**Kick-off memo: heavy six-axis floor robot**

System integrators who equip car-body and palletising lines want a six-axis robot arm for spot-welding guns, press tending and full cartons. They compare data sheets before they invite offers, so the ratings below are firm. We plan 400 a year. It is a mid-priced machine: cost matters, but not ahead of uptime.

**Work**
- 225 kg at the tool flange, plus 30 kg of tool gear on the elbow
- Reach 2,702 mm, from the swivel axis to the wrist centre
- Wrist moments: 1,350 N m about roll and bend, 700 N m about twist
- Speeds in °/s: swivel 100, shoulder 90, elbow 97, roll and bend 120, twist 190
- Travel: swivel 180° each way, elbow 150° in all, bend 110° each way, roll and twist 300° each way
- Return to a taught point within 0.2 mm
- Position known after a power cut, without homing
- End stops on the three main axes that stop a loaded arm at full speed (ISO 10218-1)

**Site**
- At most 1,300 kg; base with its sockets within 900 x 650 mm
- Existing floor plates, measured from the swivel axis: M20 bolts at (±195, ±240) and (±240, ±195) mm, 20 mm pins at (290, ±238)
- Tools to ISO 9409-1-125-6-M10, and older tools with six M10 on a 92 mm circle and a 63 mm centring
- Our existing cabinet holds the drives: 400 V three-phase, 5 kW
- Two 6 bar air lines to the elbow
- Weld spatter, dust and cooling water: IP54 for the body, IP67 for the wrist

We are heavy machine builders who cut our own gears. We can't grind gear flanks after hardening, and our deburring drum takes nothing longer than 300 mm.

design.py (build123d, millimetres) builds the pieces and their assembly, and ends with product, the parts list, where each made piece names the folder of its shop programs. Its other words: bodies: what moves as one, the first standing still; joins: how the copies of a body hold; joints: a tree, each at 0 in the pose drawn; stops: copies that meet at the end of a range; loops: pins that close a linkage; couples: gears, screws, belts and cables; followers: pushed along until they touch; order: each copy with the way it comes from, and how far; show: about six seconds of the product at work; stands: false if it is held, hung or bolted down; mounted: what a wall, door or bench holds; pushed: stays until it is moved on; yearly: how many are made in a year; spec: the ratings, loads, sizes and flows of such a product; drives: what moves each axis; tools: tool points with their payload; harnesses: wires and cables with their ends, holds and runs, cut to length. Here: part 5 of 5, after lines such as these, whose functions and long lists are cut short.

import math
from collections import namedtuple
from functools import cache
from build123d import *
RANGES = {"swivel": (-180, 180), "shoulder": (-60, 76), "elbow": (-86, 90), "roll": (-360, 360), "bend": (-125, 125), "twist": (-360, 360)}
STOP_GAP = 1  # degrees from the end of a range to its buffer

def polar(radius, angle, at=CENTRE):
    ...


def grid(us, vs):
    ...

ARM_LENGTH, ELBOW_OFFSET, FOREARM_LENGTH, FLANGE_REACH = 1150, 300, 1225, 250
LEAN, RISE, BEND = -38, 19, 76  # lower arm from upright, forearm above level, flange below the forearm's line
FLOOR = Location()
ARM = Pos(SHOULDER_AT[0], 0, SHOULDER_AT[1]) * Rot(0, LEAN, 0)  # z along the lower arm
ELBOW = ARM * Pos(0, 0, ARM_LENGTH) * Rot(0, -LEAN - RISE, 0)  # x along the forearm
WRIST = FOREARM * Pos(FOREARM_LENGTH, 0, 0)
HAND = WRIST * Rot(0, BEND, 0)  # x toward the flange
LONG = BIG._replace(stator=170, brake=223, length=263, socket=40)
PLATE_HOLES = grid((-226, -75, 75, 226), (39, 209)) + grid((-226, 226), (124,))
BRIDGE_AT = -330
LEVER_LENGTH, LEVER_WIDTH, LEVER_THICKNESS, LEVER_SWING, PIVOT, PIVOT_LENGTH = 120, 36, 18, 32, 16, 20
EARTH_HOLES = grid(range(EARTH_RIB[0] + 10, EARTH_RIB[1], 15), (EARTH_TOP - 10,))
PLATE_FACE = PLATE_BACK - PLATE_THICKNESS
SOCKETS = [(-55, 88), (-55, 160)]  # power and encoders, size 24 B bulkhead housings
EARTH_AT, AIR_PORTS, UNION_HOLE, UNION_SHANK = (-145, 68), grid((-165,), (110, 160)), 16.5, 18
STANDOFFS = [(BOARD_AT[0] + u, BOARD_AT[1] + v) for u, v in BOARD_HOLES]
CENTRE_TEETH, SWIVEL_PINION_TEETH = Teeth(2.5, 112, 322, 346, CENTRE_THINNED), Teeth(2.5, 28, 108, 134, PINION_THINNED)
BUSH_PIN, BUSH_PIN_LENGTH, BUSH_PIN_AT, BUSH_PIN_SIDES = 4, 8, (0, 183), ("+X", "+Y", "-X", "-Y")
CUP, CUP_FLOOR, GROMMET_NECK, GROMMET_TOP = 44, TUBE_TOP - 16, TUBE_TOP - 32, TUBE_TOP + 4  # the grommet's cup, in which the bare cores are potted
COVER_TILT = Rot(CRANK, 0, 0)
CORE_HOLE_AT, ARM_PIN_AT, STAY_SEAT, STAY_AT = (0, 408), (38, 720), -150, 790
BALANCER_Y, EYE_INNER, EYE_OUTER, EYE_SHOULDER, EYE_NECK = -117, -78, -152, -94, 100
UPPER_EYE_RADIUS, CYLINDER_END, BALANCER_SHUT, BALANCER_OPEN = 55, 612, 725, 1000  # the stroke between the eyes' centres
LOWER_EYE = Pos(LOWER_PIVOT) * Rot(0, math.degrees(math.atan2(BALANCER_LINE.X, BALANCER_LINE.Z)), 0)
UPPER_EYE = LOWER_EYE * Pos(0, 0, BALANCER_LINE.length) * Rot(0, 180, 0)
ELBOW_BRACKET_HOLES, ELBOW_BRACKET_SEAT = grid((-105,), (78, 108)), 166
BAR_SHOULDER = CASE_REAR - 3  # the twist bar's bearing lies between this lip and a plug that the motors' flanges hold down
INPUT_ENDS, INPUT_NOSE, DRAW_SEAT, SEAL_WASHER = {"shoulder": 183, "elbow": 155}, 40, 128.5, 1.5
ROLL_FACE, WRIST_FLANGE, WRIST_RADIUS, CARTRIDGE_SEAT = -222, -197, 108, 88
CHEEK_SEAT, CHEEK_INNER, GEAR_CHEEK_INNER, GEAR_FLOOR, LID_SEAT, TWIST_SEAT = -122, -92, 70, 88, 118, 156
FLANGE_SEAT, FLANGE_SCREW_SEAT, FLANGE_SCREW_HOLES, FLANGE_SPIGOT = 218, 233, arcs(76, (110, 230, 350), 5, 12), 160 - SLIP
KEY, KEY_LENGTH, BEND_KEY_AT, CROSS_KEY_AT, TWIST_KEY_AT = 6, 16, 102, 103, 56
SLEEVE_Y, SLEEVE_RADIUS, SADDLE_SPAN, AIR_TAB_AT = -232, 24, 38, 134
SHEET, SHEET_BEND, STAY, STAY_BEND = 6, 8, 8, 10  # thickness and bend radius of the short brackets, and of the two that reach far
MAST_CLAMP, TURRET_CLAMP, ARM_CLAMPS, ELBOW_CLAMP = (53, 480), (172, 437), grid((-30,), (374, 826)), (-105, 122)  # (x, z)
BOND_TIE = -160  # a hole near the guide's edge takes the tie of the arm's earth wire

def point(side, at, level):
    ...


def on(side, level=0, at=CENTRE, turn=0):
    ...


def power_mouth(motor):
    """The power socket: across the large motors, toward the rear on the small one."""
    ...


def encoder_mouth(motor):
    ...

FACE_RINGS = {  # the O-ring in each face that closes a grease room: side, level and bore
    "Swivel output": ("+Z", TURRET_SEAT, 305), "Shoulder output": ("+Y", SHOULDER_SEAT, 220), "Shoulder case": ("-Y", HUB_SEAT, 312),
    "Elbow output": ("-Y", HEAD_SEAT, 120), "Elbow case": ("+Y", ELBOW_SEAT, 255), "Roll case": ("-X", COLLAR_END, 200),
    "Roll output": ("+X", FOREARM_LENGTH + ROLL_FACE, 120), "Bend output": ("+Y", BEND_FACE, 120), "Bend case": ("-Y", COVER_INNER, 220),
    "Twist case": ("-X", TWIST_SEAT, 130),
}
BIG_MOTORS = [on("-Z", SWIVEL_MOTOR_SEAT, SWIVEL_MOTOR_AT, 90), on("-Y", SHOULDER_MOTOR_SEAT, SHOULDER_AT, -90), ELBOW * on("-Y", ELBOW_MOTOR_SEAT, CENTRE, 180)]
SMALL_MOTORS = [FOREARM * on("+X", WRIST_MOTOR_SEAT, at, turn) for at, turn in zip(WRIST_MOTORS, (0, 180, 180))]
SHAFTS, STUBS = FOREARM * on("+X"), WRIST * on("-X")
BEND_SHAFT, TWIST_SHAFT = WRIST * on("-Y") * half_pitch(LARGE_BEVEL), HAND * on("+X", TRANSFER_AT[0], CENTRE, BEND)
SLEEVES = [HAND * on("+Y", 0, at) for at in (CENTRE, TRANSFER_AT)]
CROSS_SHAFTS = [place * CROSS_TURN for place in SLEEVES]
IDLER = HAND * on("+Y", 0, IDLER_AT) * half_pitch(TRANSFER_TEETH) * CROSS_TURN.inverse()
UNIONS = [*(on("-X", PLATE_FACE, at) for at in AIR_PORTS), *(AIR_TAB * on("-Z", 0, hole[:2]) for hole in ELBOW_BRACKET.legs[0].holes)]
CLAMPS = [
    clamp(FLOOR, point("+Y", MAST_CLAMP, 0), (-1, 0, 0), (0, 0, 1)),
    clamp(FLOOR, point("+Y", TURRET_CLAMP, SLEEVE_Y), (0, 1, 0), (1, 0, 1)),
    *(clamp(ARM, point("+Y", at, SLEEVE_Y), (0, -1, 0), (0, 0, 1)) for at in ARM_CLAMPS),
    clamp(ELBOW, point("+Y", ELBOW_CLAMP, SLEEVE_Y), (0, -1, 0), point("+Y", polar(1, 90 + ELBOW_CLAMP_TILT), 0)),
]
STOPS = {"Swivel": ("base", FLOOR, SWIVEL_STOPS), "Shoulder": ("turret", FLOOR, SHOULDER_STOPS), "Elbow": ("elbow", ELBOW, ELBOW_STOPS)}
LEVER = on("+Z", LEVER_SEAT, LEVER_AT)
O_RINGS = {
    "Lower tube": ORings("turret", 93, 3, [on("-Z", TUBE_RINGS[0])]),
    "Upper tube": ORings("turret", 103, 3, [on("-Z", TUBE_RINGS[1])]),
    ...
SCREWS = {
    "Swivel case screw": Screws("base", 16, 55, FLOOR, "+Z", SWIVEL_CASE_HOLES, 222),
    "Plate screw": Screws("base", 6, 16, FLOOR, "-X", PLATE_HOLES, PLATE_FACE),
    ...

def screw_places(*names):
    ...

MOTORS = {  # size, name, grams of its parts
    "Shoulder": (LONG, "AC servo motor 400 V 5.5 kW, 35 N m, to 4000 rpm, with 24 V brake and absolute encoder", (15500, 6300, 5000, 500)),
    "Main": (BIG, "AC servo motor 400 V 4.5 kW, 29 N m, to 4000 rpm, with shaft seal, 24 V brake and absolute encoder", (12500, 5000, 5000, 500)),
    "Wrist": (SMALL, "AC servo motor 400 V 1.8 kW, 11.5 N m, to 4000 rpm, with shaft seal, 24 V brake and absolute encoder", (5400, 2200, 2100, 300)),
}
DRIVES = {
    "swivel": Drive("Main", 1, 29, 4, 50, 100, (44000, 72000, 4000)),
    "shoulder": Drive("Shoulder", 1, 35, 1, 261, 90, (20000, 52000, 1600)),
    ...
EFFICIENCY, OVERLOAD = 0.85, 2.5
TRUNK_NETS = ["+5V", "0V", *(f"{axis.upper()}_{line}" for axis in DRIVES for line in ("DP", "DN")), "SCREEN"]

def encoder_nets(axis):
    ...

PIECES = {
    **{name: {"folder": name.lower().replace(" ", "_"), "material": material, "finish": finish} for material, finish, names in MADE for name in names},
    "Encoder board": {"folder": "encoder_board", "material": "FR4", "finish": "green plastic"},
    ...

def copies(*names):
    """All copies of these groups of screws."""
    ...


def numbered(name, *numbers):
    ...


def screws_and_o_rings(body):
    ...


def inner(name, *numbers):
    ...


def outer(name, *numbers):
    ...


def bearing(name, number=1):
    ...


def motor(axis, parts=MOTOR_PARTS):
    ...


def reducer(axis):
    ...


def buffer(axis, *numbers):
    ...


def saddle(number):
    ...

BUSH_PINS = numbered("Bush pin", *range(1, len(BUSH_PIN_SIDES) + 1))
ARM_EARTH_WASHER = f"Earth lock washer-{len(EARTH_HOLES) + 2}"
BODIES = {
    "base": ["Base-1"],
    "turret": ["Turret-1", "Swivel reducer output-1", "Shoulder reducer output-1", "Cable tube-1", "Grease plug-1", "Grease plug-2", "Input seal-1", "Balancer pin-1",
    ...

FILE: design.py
# Keys, dowels and standoffs grip by their own tolerances and are drawn at their nominal sizes
PRESSED = {  # copy: what is pressed into or onto it
    "Connector plate-1": numbered("Standoff", *range(1, len(STANDOFFS) + 1)),
    "Centre gear-1": outer("Centre", 1, 2),
    "Cable tube-1": [*BUSH_PINS, "Tube grommet-1", *inner("Centre", 1, 2)],  # the rings are a push fit, since the load on them stands still
    "Turret-1": ["Input seal-1", "Balancer pin-1"],
    "Lower arm-1": ["Balancer pin-2"],
    "Swivel pinion-1": inner("Swivel pinion"),
    "Roll pinion-1": inner("Pinion", 1),
    "Bend pinion-1": inner("Pinion", 2),
    "Lower eye-1": ["Eye seal-1", *outer("Eye", 1)],
    "Upper eye-1": ["Eye seal-2", *outer("Eye", 2)],
    "Elbow housing-1": ["Input seal-2", *numbered("Dowel", 1, 2)],
    "Bearing retainer-1": ["Retainer seal-1"],
    "Roll tube-1": ["Roll tube seal-1", *inner("Roll")],
    "Bend tube-1": ["Bend tube seal-1"],
    "Bend gear-1": outer("Nest"),
    "Twist bar-1": inner("Bar"),
    "Wrist base-1": ["Bearing cartridge-1", "Sealing cap-1", "Trunnion seal-1", *outer("Trunnion")],
    "Bearing cartridge-1": ["Cartridge seal-1"],
    "Bend input bevel-1": ["Core seal-1", *outer("Core")],
    "Twist input bevel-1": inner("Core") + inner("Tail"),
    "Bend bevel-1": ["Key-3", "Bend reducer input-1", *inner("Mitre")],
    "Twist bevel-1": ["Key-4", "Twist reducer input-1"],
    "Bevel sleeve-1": inner("Trunnion"),  # the trunnion's ring is a push fit
    "Cross bevel-1": ["Key-1", "Transfer gear-1", *inner("Cross", 1, 2)],
    "Cross bevel-2": ["Key-2", "Transfer gear-2", *inner("Cross", 3, 4)],
    "Idler pin-1": inner("Idler"),  # a push fit behind its circlip
    "Idler gear-1": outer("Idler"),
}
CLIPPED = {"Roll circlip-1": "Roll tube-1", "Bend circlip-1": "Bend tube-1", "Bar circlip-1": "Twist bar-1", "Core circlip-1": "Twist input bevel-1",
           "Idler circlip-1": "Idler pin-1", "Pin circlip-1": "Balancer pin-1", "Pin circlip-2": "Balancer pin-2", "Drain valve-1": "Floor cover-1"}


def spot(frame, x=0, y=0, z=0):
    return (frame * Pos(x, y, z)).position


def way(frame, side):
    return (frame * on(side)).z_axis.direction


def travel(axis, beyond=0):
    """The ends of an axis's range, from the pose."""
    pose = {"shoulder": LEAN, "elbow": RISE + LEAN, "bend": BEND}.get(axis, 0)
    return [RANGES[axis][0] - pose - beyond, RANGES[axis][1] - pose + beyond]


def hinge(name, parent, frame, side, moves=None, **more):
    return {"name": name, "type": "hinge", "on": parent, "moves": moves or name, "at": spot(frame), "axis": way(frame, side), **more}


def mesh(follows, drive, ratio, *between, **more):
    return {"follows": follows, "drive": drive, "ratio": ratio, "between": between, **more}


def reduction(follows, axis, turn=1, moving="output"):
    return mesh(follows, axis, turn * DRIVES[axis].reducer, f"{axis.title()} reducer input-1", f"{axis.title()} reducer {moving}-1", unit=True)


def put(what, frame=None, side=None, travel=0):
    step = {"put": [what] if isinstance(what, str) else what}
    return step | {"from": way(frame, side), "travel": travel} if side else step


def drive_in(name):
    group = SCREWS[name]
    return put(copies(name), group.frame, group.side, group.length + 5)


def slip_in(name, *sides, piece=None):
    """Screws, or the pieces under them, that are brought over their holes from the nearest of these sides."""
    group = SCREWS[name]
    nearest = [max(sides, key=(spot(group.frame, *point(group.side, at, 0)) - spot(group.frame)).dot) for at in group.points]
    return [{"put": [f"{piece or name}-{k}" for k, near in enumerate(nearest, 1) if near == side], "path": [way(group.frame, group.side) * (group.length + 6), side * 120]}
            for side in sides]


def group(name, *inside):
    return {"group": name, "steps": inside}


def ring_on(name, number=1, travel=100):
    return put(f"{name} O-ring-{number}", O_RINGS[name].places[number - 1], "+Z", travel)


def reducer_group(axis):
    parts = reducer(axis)[:2] if axis in INPUT_ENDS else reducer(axis)
    return group(f"{axis} reducer", put(parts), *(ring_on(name) for name in (*FACE_RINGS, "Roll nose") if name.startswith(axis.title())))


def motor_group(axis, place, pinion, washer, *seal):
    return group(f"{axis} motor", put(motor(axis)), ring_on(*seal), put(pinion, place, "+Z", 70), put(washer, place, "+Z", 95), drive_in(f"{axis.title()} pinion screw"))


def sleeve_groups(k, screw):
    shaft = CROSS_SHAFTS[k - 1]
    return [group(f"cross bevel {k}", put(f"Cross bevel-{k}"), put(f"Mitre shim-{k}", shaft, "+Z", 85), put(bearing("Cross", 2 * k - 1), shaft, "+Z", 85)),
            group(f"sleeve {k}", put(f"Bevel sleeve-{k}"), ring_on("Sleeve", k), put(f"@cross bevel {k}", shaft, "-Z", 85), put(f"Cross spacer-{k}", shaft, "+Z", 70),
                  put(bearing("Cross", 2 * k), shaft, "+Z", 35), put(f"Key-{k}", shaft, "+X", 10), put(f"Transfer gear-{k}", shaft, "+Z", 25),
                  put(f"Gear washer-{k}", shaft, "+Z", 10), drive_in(screw))]


def eye_steps(name, k, frame):
    return [put(f"{name} eye-1", frame, "-Z", 40), put(f"Eye seal-{k}", frame, "+Y", 15), put(bearing("Eye", k), frame, "-Y", 65)]


def buffer_steps(axis):
    _, frame, stops = STOPS[axis]
    return [*(put(buffer(axis, k), frame, stops[0].side, 60) for k in (1, 2)), put(copies(f"{axis} buffer screw"), frame, stops[0].side, 70)]


ORDER = [
    *(reducer_group(axis) for axis in DRIVES),
    group("centre gear", put("Centre gear-1"), put(bearing("Centre", 1), FLOOR, "+Z", 30), put(bearing("Centre", 2), FLOOR, "+Z", 20)),
    group("cable tube", put("Cable tube-1"), ring_on("Upper tube", travel=200), ring_on("Lower tube"), put("Tube bush-1", FLOOR, "-Z", 25),
          *(put(pin, FLOOR, side, 12) for pin, side in zip(BUSH_PINS, BUSH_PIN_SIDES))),
    group("turret", put("Turret-1"), put("Swivel dog-1", FLOOR, "-Z", 20), drive_in("Dog screw"), *buffer_steps("Shoulder")),
    group("pedestal",  # built on a stand, since the turret is bolted from below
          put("Base-1"), put("Tie bridge-1") | {"path": [[0, 0, 70], [-270, 0, 0]]}, drive_in("Bridge screw"), *buffer_steps("Swivel"),
          *(put(copy, FLOOR, "+Z", 45) for copy in ("Lever washer-1", "Stop lever-1", "Lever screw-1")),
          put("@swivel reducer", FLOOR, "+Z", 80), drive_in("Swivel case screw"), put("@centre gear", FLOOR, "+Z", 30), drive_in("Centre gear screw"),
          put("@turret", FLOOR, "+Z", 60), drive_in("Swivel output screw"), put("Floor cover-1", FLOOR, "-Z", 15), drive_in("Floor screw"),
          put("Drain valve-1", FLOOR, "-Z", 15)),
    put("@pedestal"), put("Grease plug-1", FLOOR, "+Z", 15), put(["Grease nipple-1", "Grease plug-2"], FLOOR, "+Y", 15),
    put("@cable tube", FLOOR, "+Z", 230), drive_in("Tube screw"),
    group("swivel pinion", put("Swivel pinion-1"), put(bearing("Swivel pinion"), FLOOR, "+Z", 100)),
    motor_group("swivel", BIG_MOTORS[0], "@swivel pinion", "Swivel pinion washer-1", "Swivel motor"), put("@swivel motor", FLOOR, "+Z", 150), drive_in("Swivel motor screw"),
    put("Cable mast-1", FLOOR, "+Z", 30), drive_in("Mast screw"), put("Turret bracket-1", FLOOR, "+Z", 30), drive_in("Turret bracket screw"),
    put("Balancer pin-1", FLOOR, "-Y", 60), drive_in("Lower pin screw"),
    put("Input seal-1", FLOOR, "-Y", 25), put("@shoulder reducer", FLOOR, "-Y", 60), drive_in("Shoulder output screw"),
    *(motor_group(axis, BIG_MOTORS[k], reducer(axis)[2], f"Seal washer-{k}", f"{axis.title()} motor") for k, axis in enumerate(INPUT_ENDS, 1)),
    put("@shoulder motor", FLOOR, "+Y", 290), drive_in("Shoulder motor screw"),
    group("lower arm", put("Lower arm-1"), put("Balancer pin-2", ARM, "-Y", 70), drive_in("Upper pin screw"), put(["Grease nipple-2", "Grease plug-3"], ARM, "-Y", 15),
          put("Arm cover-1", ARM * COVER_TILT, "+Y", 15), drive_in("Arm cover screw")),
    put("@lower arm", ARM, "-Y", 140), drive_in("Shoulder case screw"),
    group("balancer",  # fitted empty, and charged with nitrogen once it is on its pins
          put(["Balancer cylinder-1", "Balancer rod-1"]), *eye_steps("Lower", 1, LOWER_EYE), *eye_steps("Upper", 2, UPPER_EYE)),
    put("@balancer", ARM, "-Y", 66), put(numbered("Pin circlip", 1, 2), ARM, "-Y", 25),
    *(step for name in ("Lower", "Upper")
      for step in (group(f"{name} cap", put(f"{name} eye cap-1"), ring_on(f"{name} cap")), put(f"@{name} cap", ARM, "-Y", 25), drive_in(f"{name} cap screw"))),
    put("Cable guide-1", ARM, "-X", 200), drive_in("Guide screw"),
    group("elbow", put("Elbow housing-1"), put("Input seal-2", ELBOW, "-Y", 25), put("@elbow reducer", ELBOW, "-Y", 220), drive_in("Elbow case screw"),
          put("Grease nipple-3", ELBOW, "+Y", 15), put("@elbow motor", ELBOW, "+Y", 270), drive_in("Elbow motor screw"),
          put(numbered("Dowel", 1, 2), ELBOW, "-X", 20), put("Grease nipple-4", ELBOW, "-Y", 15), *buffer_steps("Elbow")),
    put("@elbow", ELBOW, "+Y", 115), drive_in("Elbow output screw"),
    group("roll tube", put("Roll tube-1"), put(bearing("Roll"), ELBOW, "-X", 65)),
    group("retainer", put("Bearing retainer-1"), put("Retainer seal-1", ELBOW, "-X", 15), ring_on("Retainer")),
    put("@roll tube", ELBOW, "+X", 80), put("@retainer", ELBOW, "+X", 645), drive_in("Retainer screw"),
    put("Roll gear-1", ELBOW, "-X", 115), put("Roll circlip-1", ELBOW, "-X", 80), put("Roll tube seal-1", ELBOW, "-X", 80),
    put("Forearm-1", ELBOW, "+X", 640), *(step for piece in ("Forearm washer", None) for step in slip_in("Forearm screw", way(ELBOW, "+Y"), way(ELBOW, "-Y"), piece=piece)),
    put("Grease plug-10", ELBOW, "+Z", 15), put("Grease plug-5", ELBOW, "-Z", 15), put("@roll reducer", ELBOW, "+X", 65), drive_in("Roll case screw"),
    put("Grease nipple-5", ELBOW, "+X", 15),
    group("bend input", put("Bend input bevel-1"), put("Core seal-1", STUBS, "-Z", 30), put(outer("Core"), STUBS, "-Z", 25), put("Cartridge shim-1", STUBS, "+Z", 125)),
    group("twist input", put("Twist input bevel-1"), put("Core shim-1", STUBS, "+Z", 175), put(inner("Core"), STUBS, "+Z", 180)),
    group("cartridge", put("Bearing cartridge-1"), put(bearing("Cartridge", 1), STUBS, "-Z", 20), put("@bend input", STUBS, "-Z", 130),
          *(put(what, STUBS, "+Z", 165) for what in ("Cartridge spacer-1", bearing("Cartridge", 2), "Cartridge nut-1")), put("@twist input", STUBS, "-Z", 180),
          *(put(what, STUBS, "+Z", 65) for what in (bearing("Tail"), "Core shim-2", "Core circlip-1", "Cartridge seal-1"))),
    group("bend bevel", put("Bend bevel-1"), put(bearing("Mitre"), HAND, "-Y", 75), put("Mitre shim-3", HAND, "-Y", 45), put("Key-3", BEND_SHAFT, "+X", 10),
          put("@bend reducer", HAND, "-Y", 45)),
    group("twist bevel", put("Twist bevel-1"), put("Mitre shim-4", HAND, "+X", 45), put("Key-4", TWIST_SHAFT, "+X", 10), put("@twist reducer", HAND, "+X", 45)),
    *sleeve_groups(1, "Cross gear screw"), *sleeve_groups(2, "Transfer gear screw"),
    group("idler", put("Idler gear-1"), put(bearing("Idler"), HAND, "+Y", 20)),
    group("wrist base", put("Wrist base-1"), put("@cartridge", WRIST, "-X", 215), put(bearing("Trunnion"), WRIST, "+Y", 25), put("Trunnion seal-1", WRIST, "+Y", 15),
          put("Sealing cap-1", WRIST, "+X", 15), put("Grease plug-6", WRIST, "+Y", 15)),
    # The seven screws behind the wrist base's disc take an angle head; a straight driver reaches the rest before the rocking body goes on
    put("@wrist base", WRIST, "+X", 20), slip_in("Roll output screw", way(WRIST, "-Y"), way(WRIST, "+Y"))[0], put(copies("Roll output screw")[7:], WRIST, "+X", 300),
    group("rocking body", put("Rocking body-1"), drive_in("Bend case screw")),  # these are tightened in turn as the body is swung past the open side
    put("@rocking body") | {"path": [way(HAND, "-Y") * 3, way(HAND, "+X") * 300]}, put("@bend bevel", HAND, "-Y", 100),
    *slip_in("Bend output screw", way(HAND, "+Z"), way(HAND, "-Z"), way(HAND, "-X")),
    put("Bend cover-1", HAND, "-Y", 15), drive_in("Bend cover screw"), put("Grease nipple-6", HAND, "-Y", 15),
    put("Idler pin-1", HAND, "+Y", 45), drive_in("Idler screw"), put("@sleeve 1", HAND, "+Y", 110), put("@sleeve 2", HAND, "+Y", 110), drive_in("Sleeve screw"),
    put("@idler", HAND, "+Y", 30), put("Idler circlip-1", HAND, "+Y", 12), put("Gear lid-1", HAND, "+Y", 15), drive_in("Lid screw"),
    put(numbered("Grease plug", 8, 9), HAND, "+Y", 15), put("Grease plug-7", HAND, "+Z", 15), put("@twist bevel", HAND, "+X", 35), drive_in("Twist case screw"),
    put("Tool flange-1", HAND, "+X", 15), drive_in("Flange screw"),
    group("bend tube", put("Bend tube-1"), put("Bend tube seal-1", ELBOW, "-X", 10), put("Bend gear-1", ELBOW, "-X", 45), put("Bend circlip-1", ELBOW, "-X", 20),
          put(bearing("Nest"), ELBOW, "-X", 12)),
    put("@bend tube", ELBOW, "-X", 960),
    group("twist bar", put("Twist bar-1"), put("Twist gear-1", ELBOW, "-X", 50)),
    put("@twist bar", ELBOW, "-X", 910), put("Motor plate-1", ELBOW, "-X", 20), drive_in("Motor plate screw"), put("Grease plug-4", ELBOW, "-X", 15),
    put(bearing("Bar"), ELBOW, "-X", 25), put("Bar circlip-1", ELBOW, "-X", 15),
    group("bearing plug", put("Bearing plug-1"), ring_on("Plug")), put("@bearing plug", ELBOW, "-X", 15),
    *(group(f"{axis} pinion", put(f"{axis.title()} pinion-1"), put(bearing("Pinion", k), ELBOW, "+X", 15)) for k, axis in enumerate(("roll", "bend"), 1)),
    *(step for k, (axis, pinion) in enumerate((("roll", "@roll pinion"), ("bend", "@bend pinion"), ("twist", "Twist pinion-1")))
      for step in (motor_group(axis, SMALL_MOTORS[k], pinion, f"Pinion washer-{k + 1}", "Wrist motor", k + 1), put(f"@{axis} motor", ELBOW, "-X", 140))),
    drive_in("Wrist motor screw"), put("Elbow bracket-1", ELBOW, "+Z", 15), drive_in("Elbow bracket screw"),
    put(numbered("Air union", 3, 4), ELBOW, "+Y", 25), put(numbered("Union nut", 3, 4), ELBOW, "-Y", 20),
    put("Tube grommet-1") | {"path": [[0, 0, 30], [0, -320, 0]]},
    *(put(what) | {"path": [[-60, 0, 0], [0, -320, 0]]} for what in (*saddle(1)[:2], saddle(1)[2:])),
    *(put(what, place, "+Z", 55) for k, place in enumerate(CLAMPS[1:], 2) for what in (*saddle(k)[:2], saddle(k)[2:])),
    put("Potting-1") | {"in_place": "poured"},
    put(numbered("Earth lock washer", *range(2, len(EARTH_HOLES) + 2)), FLOOR, "-X", 55), drive_in("Frame earth screw"),
    put(ARM_EARTH_WASHER, ARM, "-Y", 15), drive_in("Arm earth screw"),
    group("connector plate", put("Connector plate-1"), put(PRESSED["Connector plate-1"], FLOOR, "-X", 15), put(["Power socket-1", "Signal socket-1"], FLOOR, "-X", 20),
          drive_in("Socket screw"), put("Encoder board-1", FLOOR, "+X", 15), drive_in("Board screw"), put("Earth lock washer-1", FLOOR, "+X", 15), drive_in("Earth screw"),
          put(numbered("Air union", 1, 2), FLOOR, "-X", 25), put(numbered("Union nut", 1, 2), FLOOR, "+X", 20)),
    group("gasket", put("Plate gasket-1"), put(numbered("Gasket washer", *range(1, len(PLATE_HOLES) + 1)), FLOOR, "-X", 8)),
    put("@gasket", FLOOR, "-X", 15), put("@connector plate", FLOOR, "-X", 45), drive_in("Plate screw"),
]

# Supply rails. The control cabinet fuses its outputs, and its stop circuit cuts the drives and drops the brakes:
#   motors    400 V three-phase from six servo drives: 21 A the shoulder and 17 A swivel and elbow, on the power socket's nine 40 A poles;
#             7 A a wrist motor, on nine of its 16 A poles
#   brakes    24 V from six brake outputs, 1.1 A a large motor and 0.5 A a wrist motor, on its twelve 10 A poles
#   earth     from the contact in its frame, which makes first and breaks last, to the base's rib; from there to each motor, the lower arm and the plate
#   encoders  5 V, 0.1 A each, and one serial pair each to its drive, through the signal socket and the encoder board
#   screens   from each encoder's shell over pin 7 to the board, which bonds them to the earthed plate by its standoffs and passes them on to the cabinet
#   back-up   3.6 V from the cell on the encoder board, behind a fuse, a resistor and a diode; it keeps the turn counts
#   air       two lines from the connector plate to the elbow, for the tool
MOTOR_PLACES = dict(zip(DRIVES, BIG_MOTORS + SMALL_MOTORS))
LEADS = {"Shoulder": (6, 21, 1.1), "Main": (4, 17, 1.1), "Wrist": (1.5, 7, 0.5)}  # mm2 of a phase, its amps, amps of the brake
PHASES, ENCODER_COLOURS = {"U": "red", "V": "white", "W": "black"}, ("red", "black", "blue", "white", "orange", "grey", "green")
Module = namedtuple("Module", "amps mm2 poles")  # crimp contacts of the power socket: their rating, the largest wire, and their places
MODULES = {"main poles": Module(40, 10, grid((-37, -22, -7), (-10, 0, 10))), "wrist poles": Module(16, 4, grid((4, 11, 18), (-8, 0, 8))),
           "brake poles": Module(10, 2.5, grid((33, 37, 41), (-9, -3, 3, 9)))}
SOCKET_BACK, EARTH_WIRE = on("+X", PLATE_FACE + 14, SOCKETS[0]), "{} mm2 flex green-yellow"
EARTHS = ["supply", "plate", "arm", *DRIVES]  # in the order of their screws on the rib
SLEEVE, TAIL = "grey sleeve 47", "sleeve"
CLAMP_PLACES = dict(zip(("mast", "turret", "lower guide", "upper guide", "elbow"), CLAMPS))
CUFF = 28  # from a clamp's middle to where the fabric sleeve ends, so that the liner grips the wires themselves
SWIVEL_LOOP = [(*polar(radius, 225 + 45 * k), z) for k, (radius, z) in enumerate([(150, 70), (165, 50), (170, 40), (170, 40), (165, 40), (155, 40), (135, 45), (110, 50), (90, 60), (65, 80), (35, 130)])]


def end(copy, by, place, **more):
    return {"on": copy, "by": by, "at": spot(place), "out": way(place, "+Z"), "row": way(place, "+X"), **more}


def hold(frame, at, along, **how):
    return {"at": spot(frame, *at), "along": way(frame, along), **how}


def led(frame, *points):
    return [spot(frame, *at) for at in points]


def motor_ends(k, axis):
    size, place, (brake, encoder) = MOTORS[DRIVES[axis].motor][0], MOTOR_PLACES[axis], motor(axis, ("brake", "encoder"))
    return {f"{axis} power": end(brake, "M40 6" if size == LONG else "M23 6", place * power_mouth(size), keyed=f"coding {k + 1}"),
            f"{axis} encoder": end(encoder, "M12 8", place * encoder_mouth(size), keyed=f"coding {k + 1}"),
            f"{axis} port": {"board": "Encoder board-1", "ref": f"J{k + 1}", "keyed": f"numbered {k + 1}"}}


def poles(module):
    pins = {str(pin): spot(SOCKET_BACK, *at) for pin, at in enumerate(module.poles, 1)}
    return end("Power socket-1", "ferrule", SOCKET_BACK * Pos(module.poles[4][0], 0), pins=pins, amps=module.amps, mm2=module.mm2)


def earth_ring(name, number, turn):
    """A ring terminal under that screw; its wire leaves at that angle."""
    place = screw_places(name)[number - 1] * Rot(0, 0, turn)
    return {"on": f"{name}-{number}", "by": "ring M6", "at": spot(place), "out": way(place, "+X"), "row": way(place, "+Z")}


def rib_ends(*names):
    return {f"{name} earth": earth_ring("Frame earth screw", EARTHS.index(name) + 1, -90) for name in names}


def motor_wires(k, axis):
    (section, amps, brake_amps), name = LEADS[DRIVES[axis].motor], axis.upper()
    module = "wrist poles" if DRIVES[axis].motor == "Wrist" else "main poles"
    return [*([f"{name}_{phase}", f"{module}.{k % 3 * 3 + pin}", f"{axis} power.{pin}", f"{section} mm2 flex PTFE 600 V {colour}", amps]
              for pin, (phase, colour) in enumerate(PHASES.items(), 1)),
            *([f"{name}_BRAKE{pole}", f"brake poles.{2 * k + pin}", f"{axis} power.{3 + pin}", f"0.5 mm2 flex {colour}", brake_amps]
              for pin, (pole, colour) in enumerate((("+", "yellow"), ("-", "blue")), 1)),
            ["PE", f"{axis} earth.1", f"{axis} power.6", EARTH_WIRE.format(section)]]


def tails(axis, fork, frame, power, encoder):
    """A motor's two leads, each as its length and the points that it is led by."""
    return [{"via": [fork, power[0], *led(frame, *power[1:]), f"{axis} power"], "cover": TAIL}, [fork, encoder[0], *led(frame, *encoder[1:]), f"{axis} encoder"]]


HARNESSES = [{
    "name": "Arm", "after": "Union nut-3",
    "ends": {
        **{name: poles(module) for name, module in MODULES.items()},
        **rib_ends("arm", *DRIVES),
        "arm bond": earth_ring("Arm earth screw", 1, 90),
        **{name: plug for k, axis in enumerate(DRIVES) for name, plug in motor_ends(k, axis).items()},
        **{f"air {k}": end(f"Air union-{k}", "fitting", place * on("-Z", -UNION_SHANK)) for k, place in enumerate(UNIONS, 1)},
    },
    "holds": {
        "box": hold(FLOOR, (BRIDGE_AT + 118, 0, 83), "+X", tie="Tie bridge-1"),
        "earths": hold(FLOOR * Pos(-320, 60, 120) * Rot(0, 0, -30), (0, 0, 0), "+X"),
        "tube": hold(FLOOR, (0, 0, CUP_FLOOR - 10), "+Z", by="Tube grommet-1", after="Tube grommet-1"),
        "cup": hold(FLOOR, (0, 0, GROMMET_TOP), "+Z"),
        **{name: hold(place, (0, 0, 0), "+Y", by=saddle(k)[0], after=f"Cable saddle-{k}") for k, (name, place) in enumerate(CLAMP_PLACES.items(), 1)},
        **{f"{name} {side}": hold(place, (0, y, 0), "+Y") for name, place in CLAMP_PLACES.items()
           for side, y in (("in", -CUFF), ("out", CUFF)) if (name, side) != ("mast", "in")},
        "stay": hold(ARM, (STAY_SEAT - STAY / 2, BOND_TIE, STAY_AT - 38.5), "+Y", tie="Cable guide-1"),
        "shoulder fork": hold(FLOOR * Pos(150, 310, 485) * Rot(35, 0, 0), (0, 0, 0), "+Y"),
        "fan": hold(ELBOW, (ELBOW_CLAMP[0], -90, ELBOW_BRACKET_SEAT + STAY + 19), "+Y", tie="Elbow bracket-1"),
    },
    "runs": [
        *({"via": [name, 350, *led(FLOOR, (-345, -130 + 14 * k, 90 + 10 * k)), "box"], "cover": "ties"} for k, name in enumerate(MODULES)),  # the slack lets the plate come away for the cell
        *([f"{name} earth", 105 + 4 * k, "earths"] for k, name in enumerate(EARTHS[2:])),
        {"via": ["earths", 140, "box"], "cover": "ties"},
        ["upper guide in", 178, *led(ARM, (-70, SLEEVE_Y, 775), (-125, -215, 748)), "stay", 168, "arm bond"],
        *([f"{axis} port", 390 + 3 * k, *led(FLOOR, (-345, 150 + 10 * k, 120)), "box"] for k, axis in enumerate(DRIVES)),
        *([f"air {k}", 390, *led(FLOOR, (-345, -190, 130)), "box"] for k in (1, 2)),
        # A loose turn round the axis lies in the drum. It opens and closes like a clock spring, and takes most of the swivel's turn by bending
        {"via": ["box", 1542, *led(FLOOR, *SWIVEL_LOOP, (0, 0, 250)), "tube"], "cover": "grey braid"},
        ["tube", GROMMET_TOP - CUP_FLOOR + 10, "cup"],  # no braid here, so that the potting wets every core
        {"via": ["cup", 112, "mast"], "cover": "grey braid"},
        {"via": ["mast out", 700 - 2 * CUFF, *led(FLOOR, (40, -12, 555), (-20, -75, 572), (-75, -150, 525), (-85, -215, 440), (-25, -250, 392), (70, -245, 388)), "turret in"], "cover": SLEEVE},
        {"via": ["turret out", 700 - 2 * CUFF, *led(FLOOR, (238, SLEEVE_Y, 503), (298, SLEEVE_Y, 556), (340, SLEEVE_Y, 625), (327, SLEEVE_Y, 711), (240, SLEEVE_Y, 790)), "lower guide in"], "cover": SLEEVE},
        {"via": ["lower guide out", 453 - 2 * CUFF, "upper guide in"], "cover": SLEEVE},
        {"via": ["upper guide out", 494 - 2 * CUFF, *led(ARM, (-30, SLEEVE_Y - 35, 1000), (-40, SLEEVE_Y - 35, 1150)), "elbow in"], "cover": SLEEVE},
        ["mast", CUFF, "mast out"],
        *([f"{name} in", CUFF, name, CUFF, f"{name} out"] for name in list(CLAMP_PLACES)[1:]),
        {"via": ["elbow out", 220 - CUFF, *led(ELBOW, (ELBOW_CLAMP[0] - 35, -210, 190)), "fan"], "cover": "grey sleeve 36"},
        *(["fan", 232, f"air {k}"] for k in (3, 4)),
        *tails("swivel", "mast", FLOOR, (270, (35, -35, 565), (-20, -95, 605)), (270, (25, -30, 575), (-35, -62, 645))),
        {"via": ["mast", 470, *led(FLOOR, (30, 55, 555), (5, 130, 515), (110, 190, 465), (155, 250, 460)), "shoulder fork"], "cover": "grey sleeve 26"},
        *tails("shoulder", "shoulder fork", FLOOR, (95,), (200, (195, 385, 550))),
        *tails("elbow", "fan", ELBOW, (480, (-165, 40, 195), (-165, 190, 195), (-115, 247, 150)), (560, (-170, 40, 180), (-170, 220, 190), (-70, 300, 130))),
        *tails("roll", "fan", ELBOW, (420, (-140, 20, 215), (-180, 130, 280)), (335, (-130, 10, 225), (-165, 110, 290))),
        *tails("bend", "fan", ELBOW, (435, (-150, -15, 215), (-215, -70, 300), (-170, -145, 365)), (350, (-135, -25, 225), (-180, -60, 310), (-160, -115, 365))),
        *tails("twist", "fan", ELBOW, (370, (-160, -15, 190), (-225, -75, 215), (-175, -149, 235)), (310, (-150, -25, 200), (-200, -70, 222), (-165, -120, 235))),
    ],
    "wires": [*(wire for k, axis in enumerate(DRIVES) for wire in motor_wires(k, axis)), ["PE", "arm earth.1", "arm bond.1", EARTH_WIRE.format(4)]],
    "cables": [
        *({"kind": "6x0.2 screened twisted-pair robot cable", "d": 5.8, "from": f"{axis} port", "to": f"{axis} encoder",
           "cores": [[net, str(pin), str(pin), colour, 0.1 if pin < 3 else 0.01] for pin, (net, colour) in enumerate(zip(encoder_nets(axis), ENCODER_COLOURS), 1)]} for axis in DRIVES),
        *({"kind": "PU hose 8x5", "d": 8, "from": f"air {k}", "to": f"air {k + 2}"} for k in (1, 2)),
    ],
}, {
    "name": "Encoder trunk", "after": "Earth screw-1",
    "ends": {"signal": end("Signal socket-1", "heavy-duty", on("+X", PLATE_FACE + 14, SOCKETS[1]), amps=10, keyed="coding pins, reversed"),
             "trunk": {"board": "Encoder board-1", "ref": "J7"}},
    "runs": [["signal", 260, "trunk"]],
    "cables": [{"kind": "14x0.2 screened twisted-pair cable", "d": 7, "from": "signal", "to": "trunk",
                "cores": [[net, str(pin), str(pin), colour, 0.6 if pin < 3 else 0.01]
                          for pin, (net, colour) in enumerate(zip(TRUNK_NETS, (*ENCODER_COLOURS[:2], *ENCODER_COLOURS[2:4] * len(DRIVES), ENCODER_COLOURS[-1])), 1)]}],
}, {
    "name": "Earth leads", "after": "Frame earth screw-1",  # both stay on while the plate hangs off the base
    "ends": {**rib_ends("supply", "plate"), "socket frame": end("Power socket-1", "ferrule", SOCKET_BACK * Pos(50, 0), mm2=10), "plate": earth_ring("Earth screw", 1, 180)},
    "runs": [["socket frame", 260, *led(FLOOR, (-350, -12, 100), (-335, 0, 135), (-375, 10, 140)), "supply earth"],
             ["plate", 400, *led(FLOOR, (-390, -175, 60), (-350, -90, 45), (-350, 10, 55), (-365, 25, 100)), "plate earth"]],
    "wires": [["PE", "socket frame.1", "supply earth.1", EARTH_WIRE.format(6)], ["PE", "plate.1", "plate earth.1", EARTH_WIRE.format(6)]],
}]

product = {
    "name": "Six-axis industrial robot, 225 kg payload, 2702 mm reach",
    "yearly": 400,
    "pieces": PIECES,
    "bodies": {body: members + screws_and_o_rings(body) for body, members in BODIES.items()},
    # The motor plate, the gear lid and the floor cover are bedded in flange sealant, which carries nothing and is not listed
    "joins": [[copy, seat, "press"] for seat, pressed in PRESSED.items() for copy in pressed] + [[clip, shaft, "snap"] for clip, shaft in CLIPPED.items()]
             + [[*saddle(k + 1)[:2], "clamp"] for k in range(len(CLAMPS))] + [["Potting-1", "Tube grommet-1", "glue"]]
             + [[*buffer(axis, k), "glue"] for axis in STOPS for k in (1, 2)],  # a buffer's pad comes bonded to its block
    "joints": [  # the ranges are the controller's; the first three axes meet their buffers a degree or two further on
        hinge("swivel", "base", FLOOR * Pos(0, 0, 240), "+Z", "turret", range=travel("swivel")),
        hinge("shoulder", "turret", ARM, "+Y", "arm", range=travel("shoulder")),
        hinge("elbow", "arm", ELBOW, "-Y", range=travel("elbow")),
        hinge("roll", "elbow", WRIST * Pos(ROLL_FACE - 30, 0, 0), "+X", "wrist", range=travel("roll")),
        hinge("bend", "wrist", WRIST, "+Y", "hand", range=travel("bend")),
        hinge("twist", "hand", HAND * Pos(FLANGE_SEAT - 15, 0, 0), "+X", "flange", range=travel("twist")),
        hinge("stop lever", "base", LEVER * Pos(0, 0, PIVOT_LENGTH / 2), "+Z", range=[-LEVER_SWING, LEVER_SWING]),
        hinge("balancer swing", "turret", LOWER_EYE * Pos(0, BALANCER_Y, 0), "+Y", "cylinder"),
        {"name": "balancer stroke", "type": "slide", "on": "cylinder", "moves": "piston", "at": spot(LOWER_EYE, 0, BALANCER_Y, CYLINDER_END),
         "axis": way(LOWER_EYE, "+Z")},
        hinge("centre gear", "turret", Pos(0, 0, CENTRE_TEETH.start), "+Z"),
        hinge("swivel rotor", "turret", BIG_MOTORS[0], "-Z"),
        hinge("shoulder rotor", "turret", BIG_MOTORS[1], "-Z"),
        hinge("elbow rotor", "elbow", BIG_MOTORS[2], "+Z"),
        hinge("roll rotor", "elbow", SMALL_MOTORS[0], "+Z"),
        hinge("bend rotor", "elbow", SMALL_MOTORS[1], "+Z"),
        hinge("twist rotor", "elbow", SMALL_MOTORS[2], "+Z"),
        hinge("roll tube", "elbow", SHAFTS * Pos(0, 0, 267), "+Z"),
        hinge("bend tube", "wrist", STUBS * Pos(0, 0, 85), "-Z"),
        hinge("twist bar", "elbow", SHAFTS * Pos(0, 0, BAR_SHOULDER - 4), "+Z"),
        hinge("bend bevel", "wrist", BEND_SHAFT * Pos(0, 0, BEND_KEY_AT), "-Z"),
        hinge("cross shaft", "hand", SLEEVES[0] * Pos(0, 0, 65), "+Z"),
        hinge("idler", "hand", IDLER * Pos(0, 0, CROSS_KEY_AT), "+Z"),
        hinge("transfer shaft", "hand", SLEEVES[1] * Pos(0, 0, 65), "+Z"),
        hinge("twist bevel", "hand", HAND * Pos(TWIST_SEAT, 0, 0), "+X"),
    ],
    "loops": [{"between": ["piston", "arm"], "at": spot(UPPER_EYE, y=BALANCER_Y), "axis": [0, 1, 0]}],
    "followers": [{"joint": "stop lever", "between": ["Stop lever-1", "Swivel dog-1"], "pushed": True}],
    "stops": [*({"joint": "stop lever", "at": at, "between": ["Stop lever-1", f"Swivel buffer-{k}"]} for k, at in enumerate((-LEVER_SWING, LEVER_SWING), 1)),
              *({"joint": axis, "at": at, "between": ["Lower arm-1", f"{axis.title()} buffer-{k}"]}
                for axis in ("shoulder", "elbow") for k, at in enumerate(travel(axis, STOP_GAP + 0.3), 1))],
    # The wrist is coupled: the controller turns the bend motor with roll too, and the twist motor with roll and bend.
    "couples": [
        reduction("centre gear", "swivel", -1),
        mesh("swivel rotor", "centre gear", -4, "Swivel pinion-1", "Centre gear-1"),
        reduction("shoulder rotor", "shoulder", 1, "case"),
        reduction("elbow rotor", "elbow", -1),
        reduction("roll tube", "roll"),
        mesh("roll rotor", "roll tube", -2, "Roll pinion-1", "Roll gear-1"),
        reduction("bend bevel", "bend", 1, "case"),
        mesh("bend tube", "bend bevel", -1, "Bend input bevel-1", "Bend bevel-1"),
        mesh("bend rotor", "bend tube", -2, "Bend pinion-1", "Bend gear-1"),
        reduction("twist bevel", "twist"),
        mesh("transfer shaft", "twist bevel", -1, "Cross bevel-2", "Twist bevel-1"),
        mesh("idler", "transfer shaft", -1, "Idler gear-1", "Transfer gear-2"),
        mesh("cross shaft", "idler", -1, "Transfer gear-1", "Idler gear-1"),
        mesh("twist bar", "cross shaft", 1, "Twist input bevel-1", "Cross bevel-1"),
        mesh("twist rotor", "twist bar", -2, "Twist pinion-1", "Twist gear-1"),
    ],
    "drives": [{"joint": axis, "by": motor(axis, ("stator", "rotor")), "rated": round(drive.torque * drive.gears * drive.reducer * EFFICIENCY),
                "peak": round(drive.torque * drive.gears * drive.reducer * EFFICIENCY * OVERLOAD), "speed": drive.speed, "brake": True,
                **({"with": "roll"} if axis in ("bend", "twist") else {})} for axis, drive in DRIVES.items()],
    "tools": [{"on": "Tool flange-1", "at": spot(HAND, FLANGE_REACH), "payload_kg": 225}],
    "order": ORDER,
    "harnesses": HARNESSES,
    "show": [
        {"move": {"shoulder": 75, "elbow": 25, "bend": -15}, "seconds": 1.5},
        {"move": {"twist": 90}, "seconds": 0.6},
        {"move": {"shoulder": 35, "elbow": 30, "bend": 25, "swivel": -40}, "seconds": 1},
        {"move": {"swivel": -100, "roll": 150, "bend": -110, "twist": -120}, "seconds": 1.4},
        {"move": {"swivel": 0, "shoulder": 0, "elbow": 0, "roll": 0, "bend": 0, "twist": 0}, "seconds": 1.6},
    ],
    "stands": False,
    "mounted": ["Base-1"],  # by eight M20 bolts and two pins, which belong to the site
    # Volts and watts are those of the cabinet's three-phase supply of 5 kVA; the IP number is the body's, and the wrist's is 67
    "spec": {"grams": 1080000, "volts": 400, "watts": 5000, "ip": 54, "mates": [["Tool flange-1", "PCD 125"]],
             "flows": [{"of": "air", "bar": 6, "bore": 5, "in": spot(inlet, z=12), "out": spot(outlet, z=12)} for inlet, outlet in zip(UNIONS, UNIONS[2:])]},
}
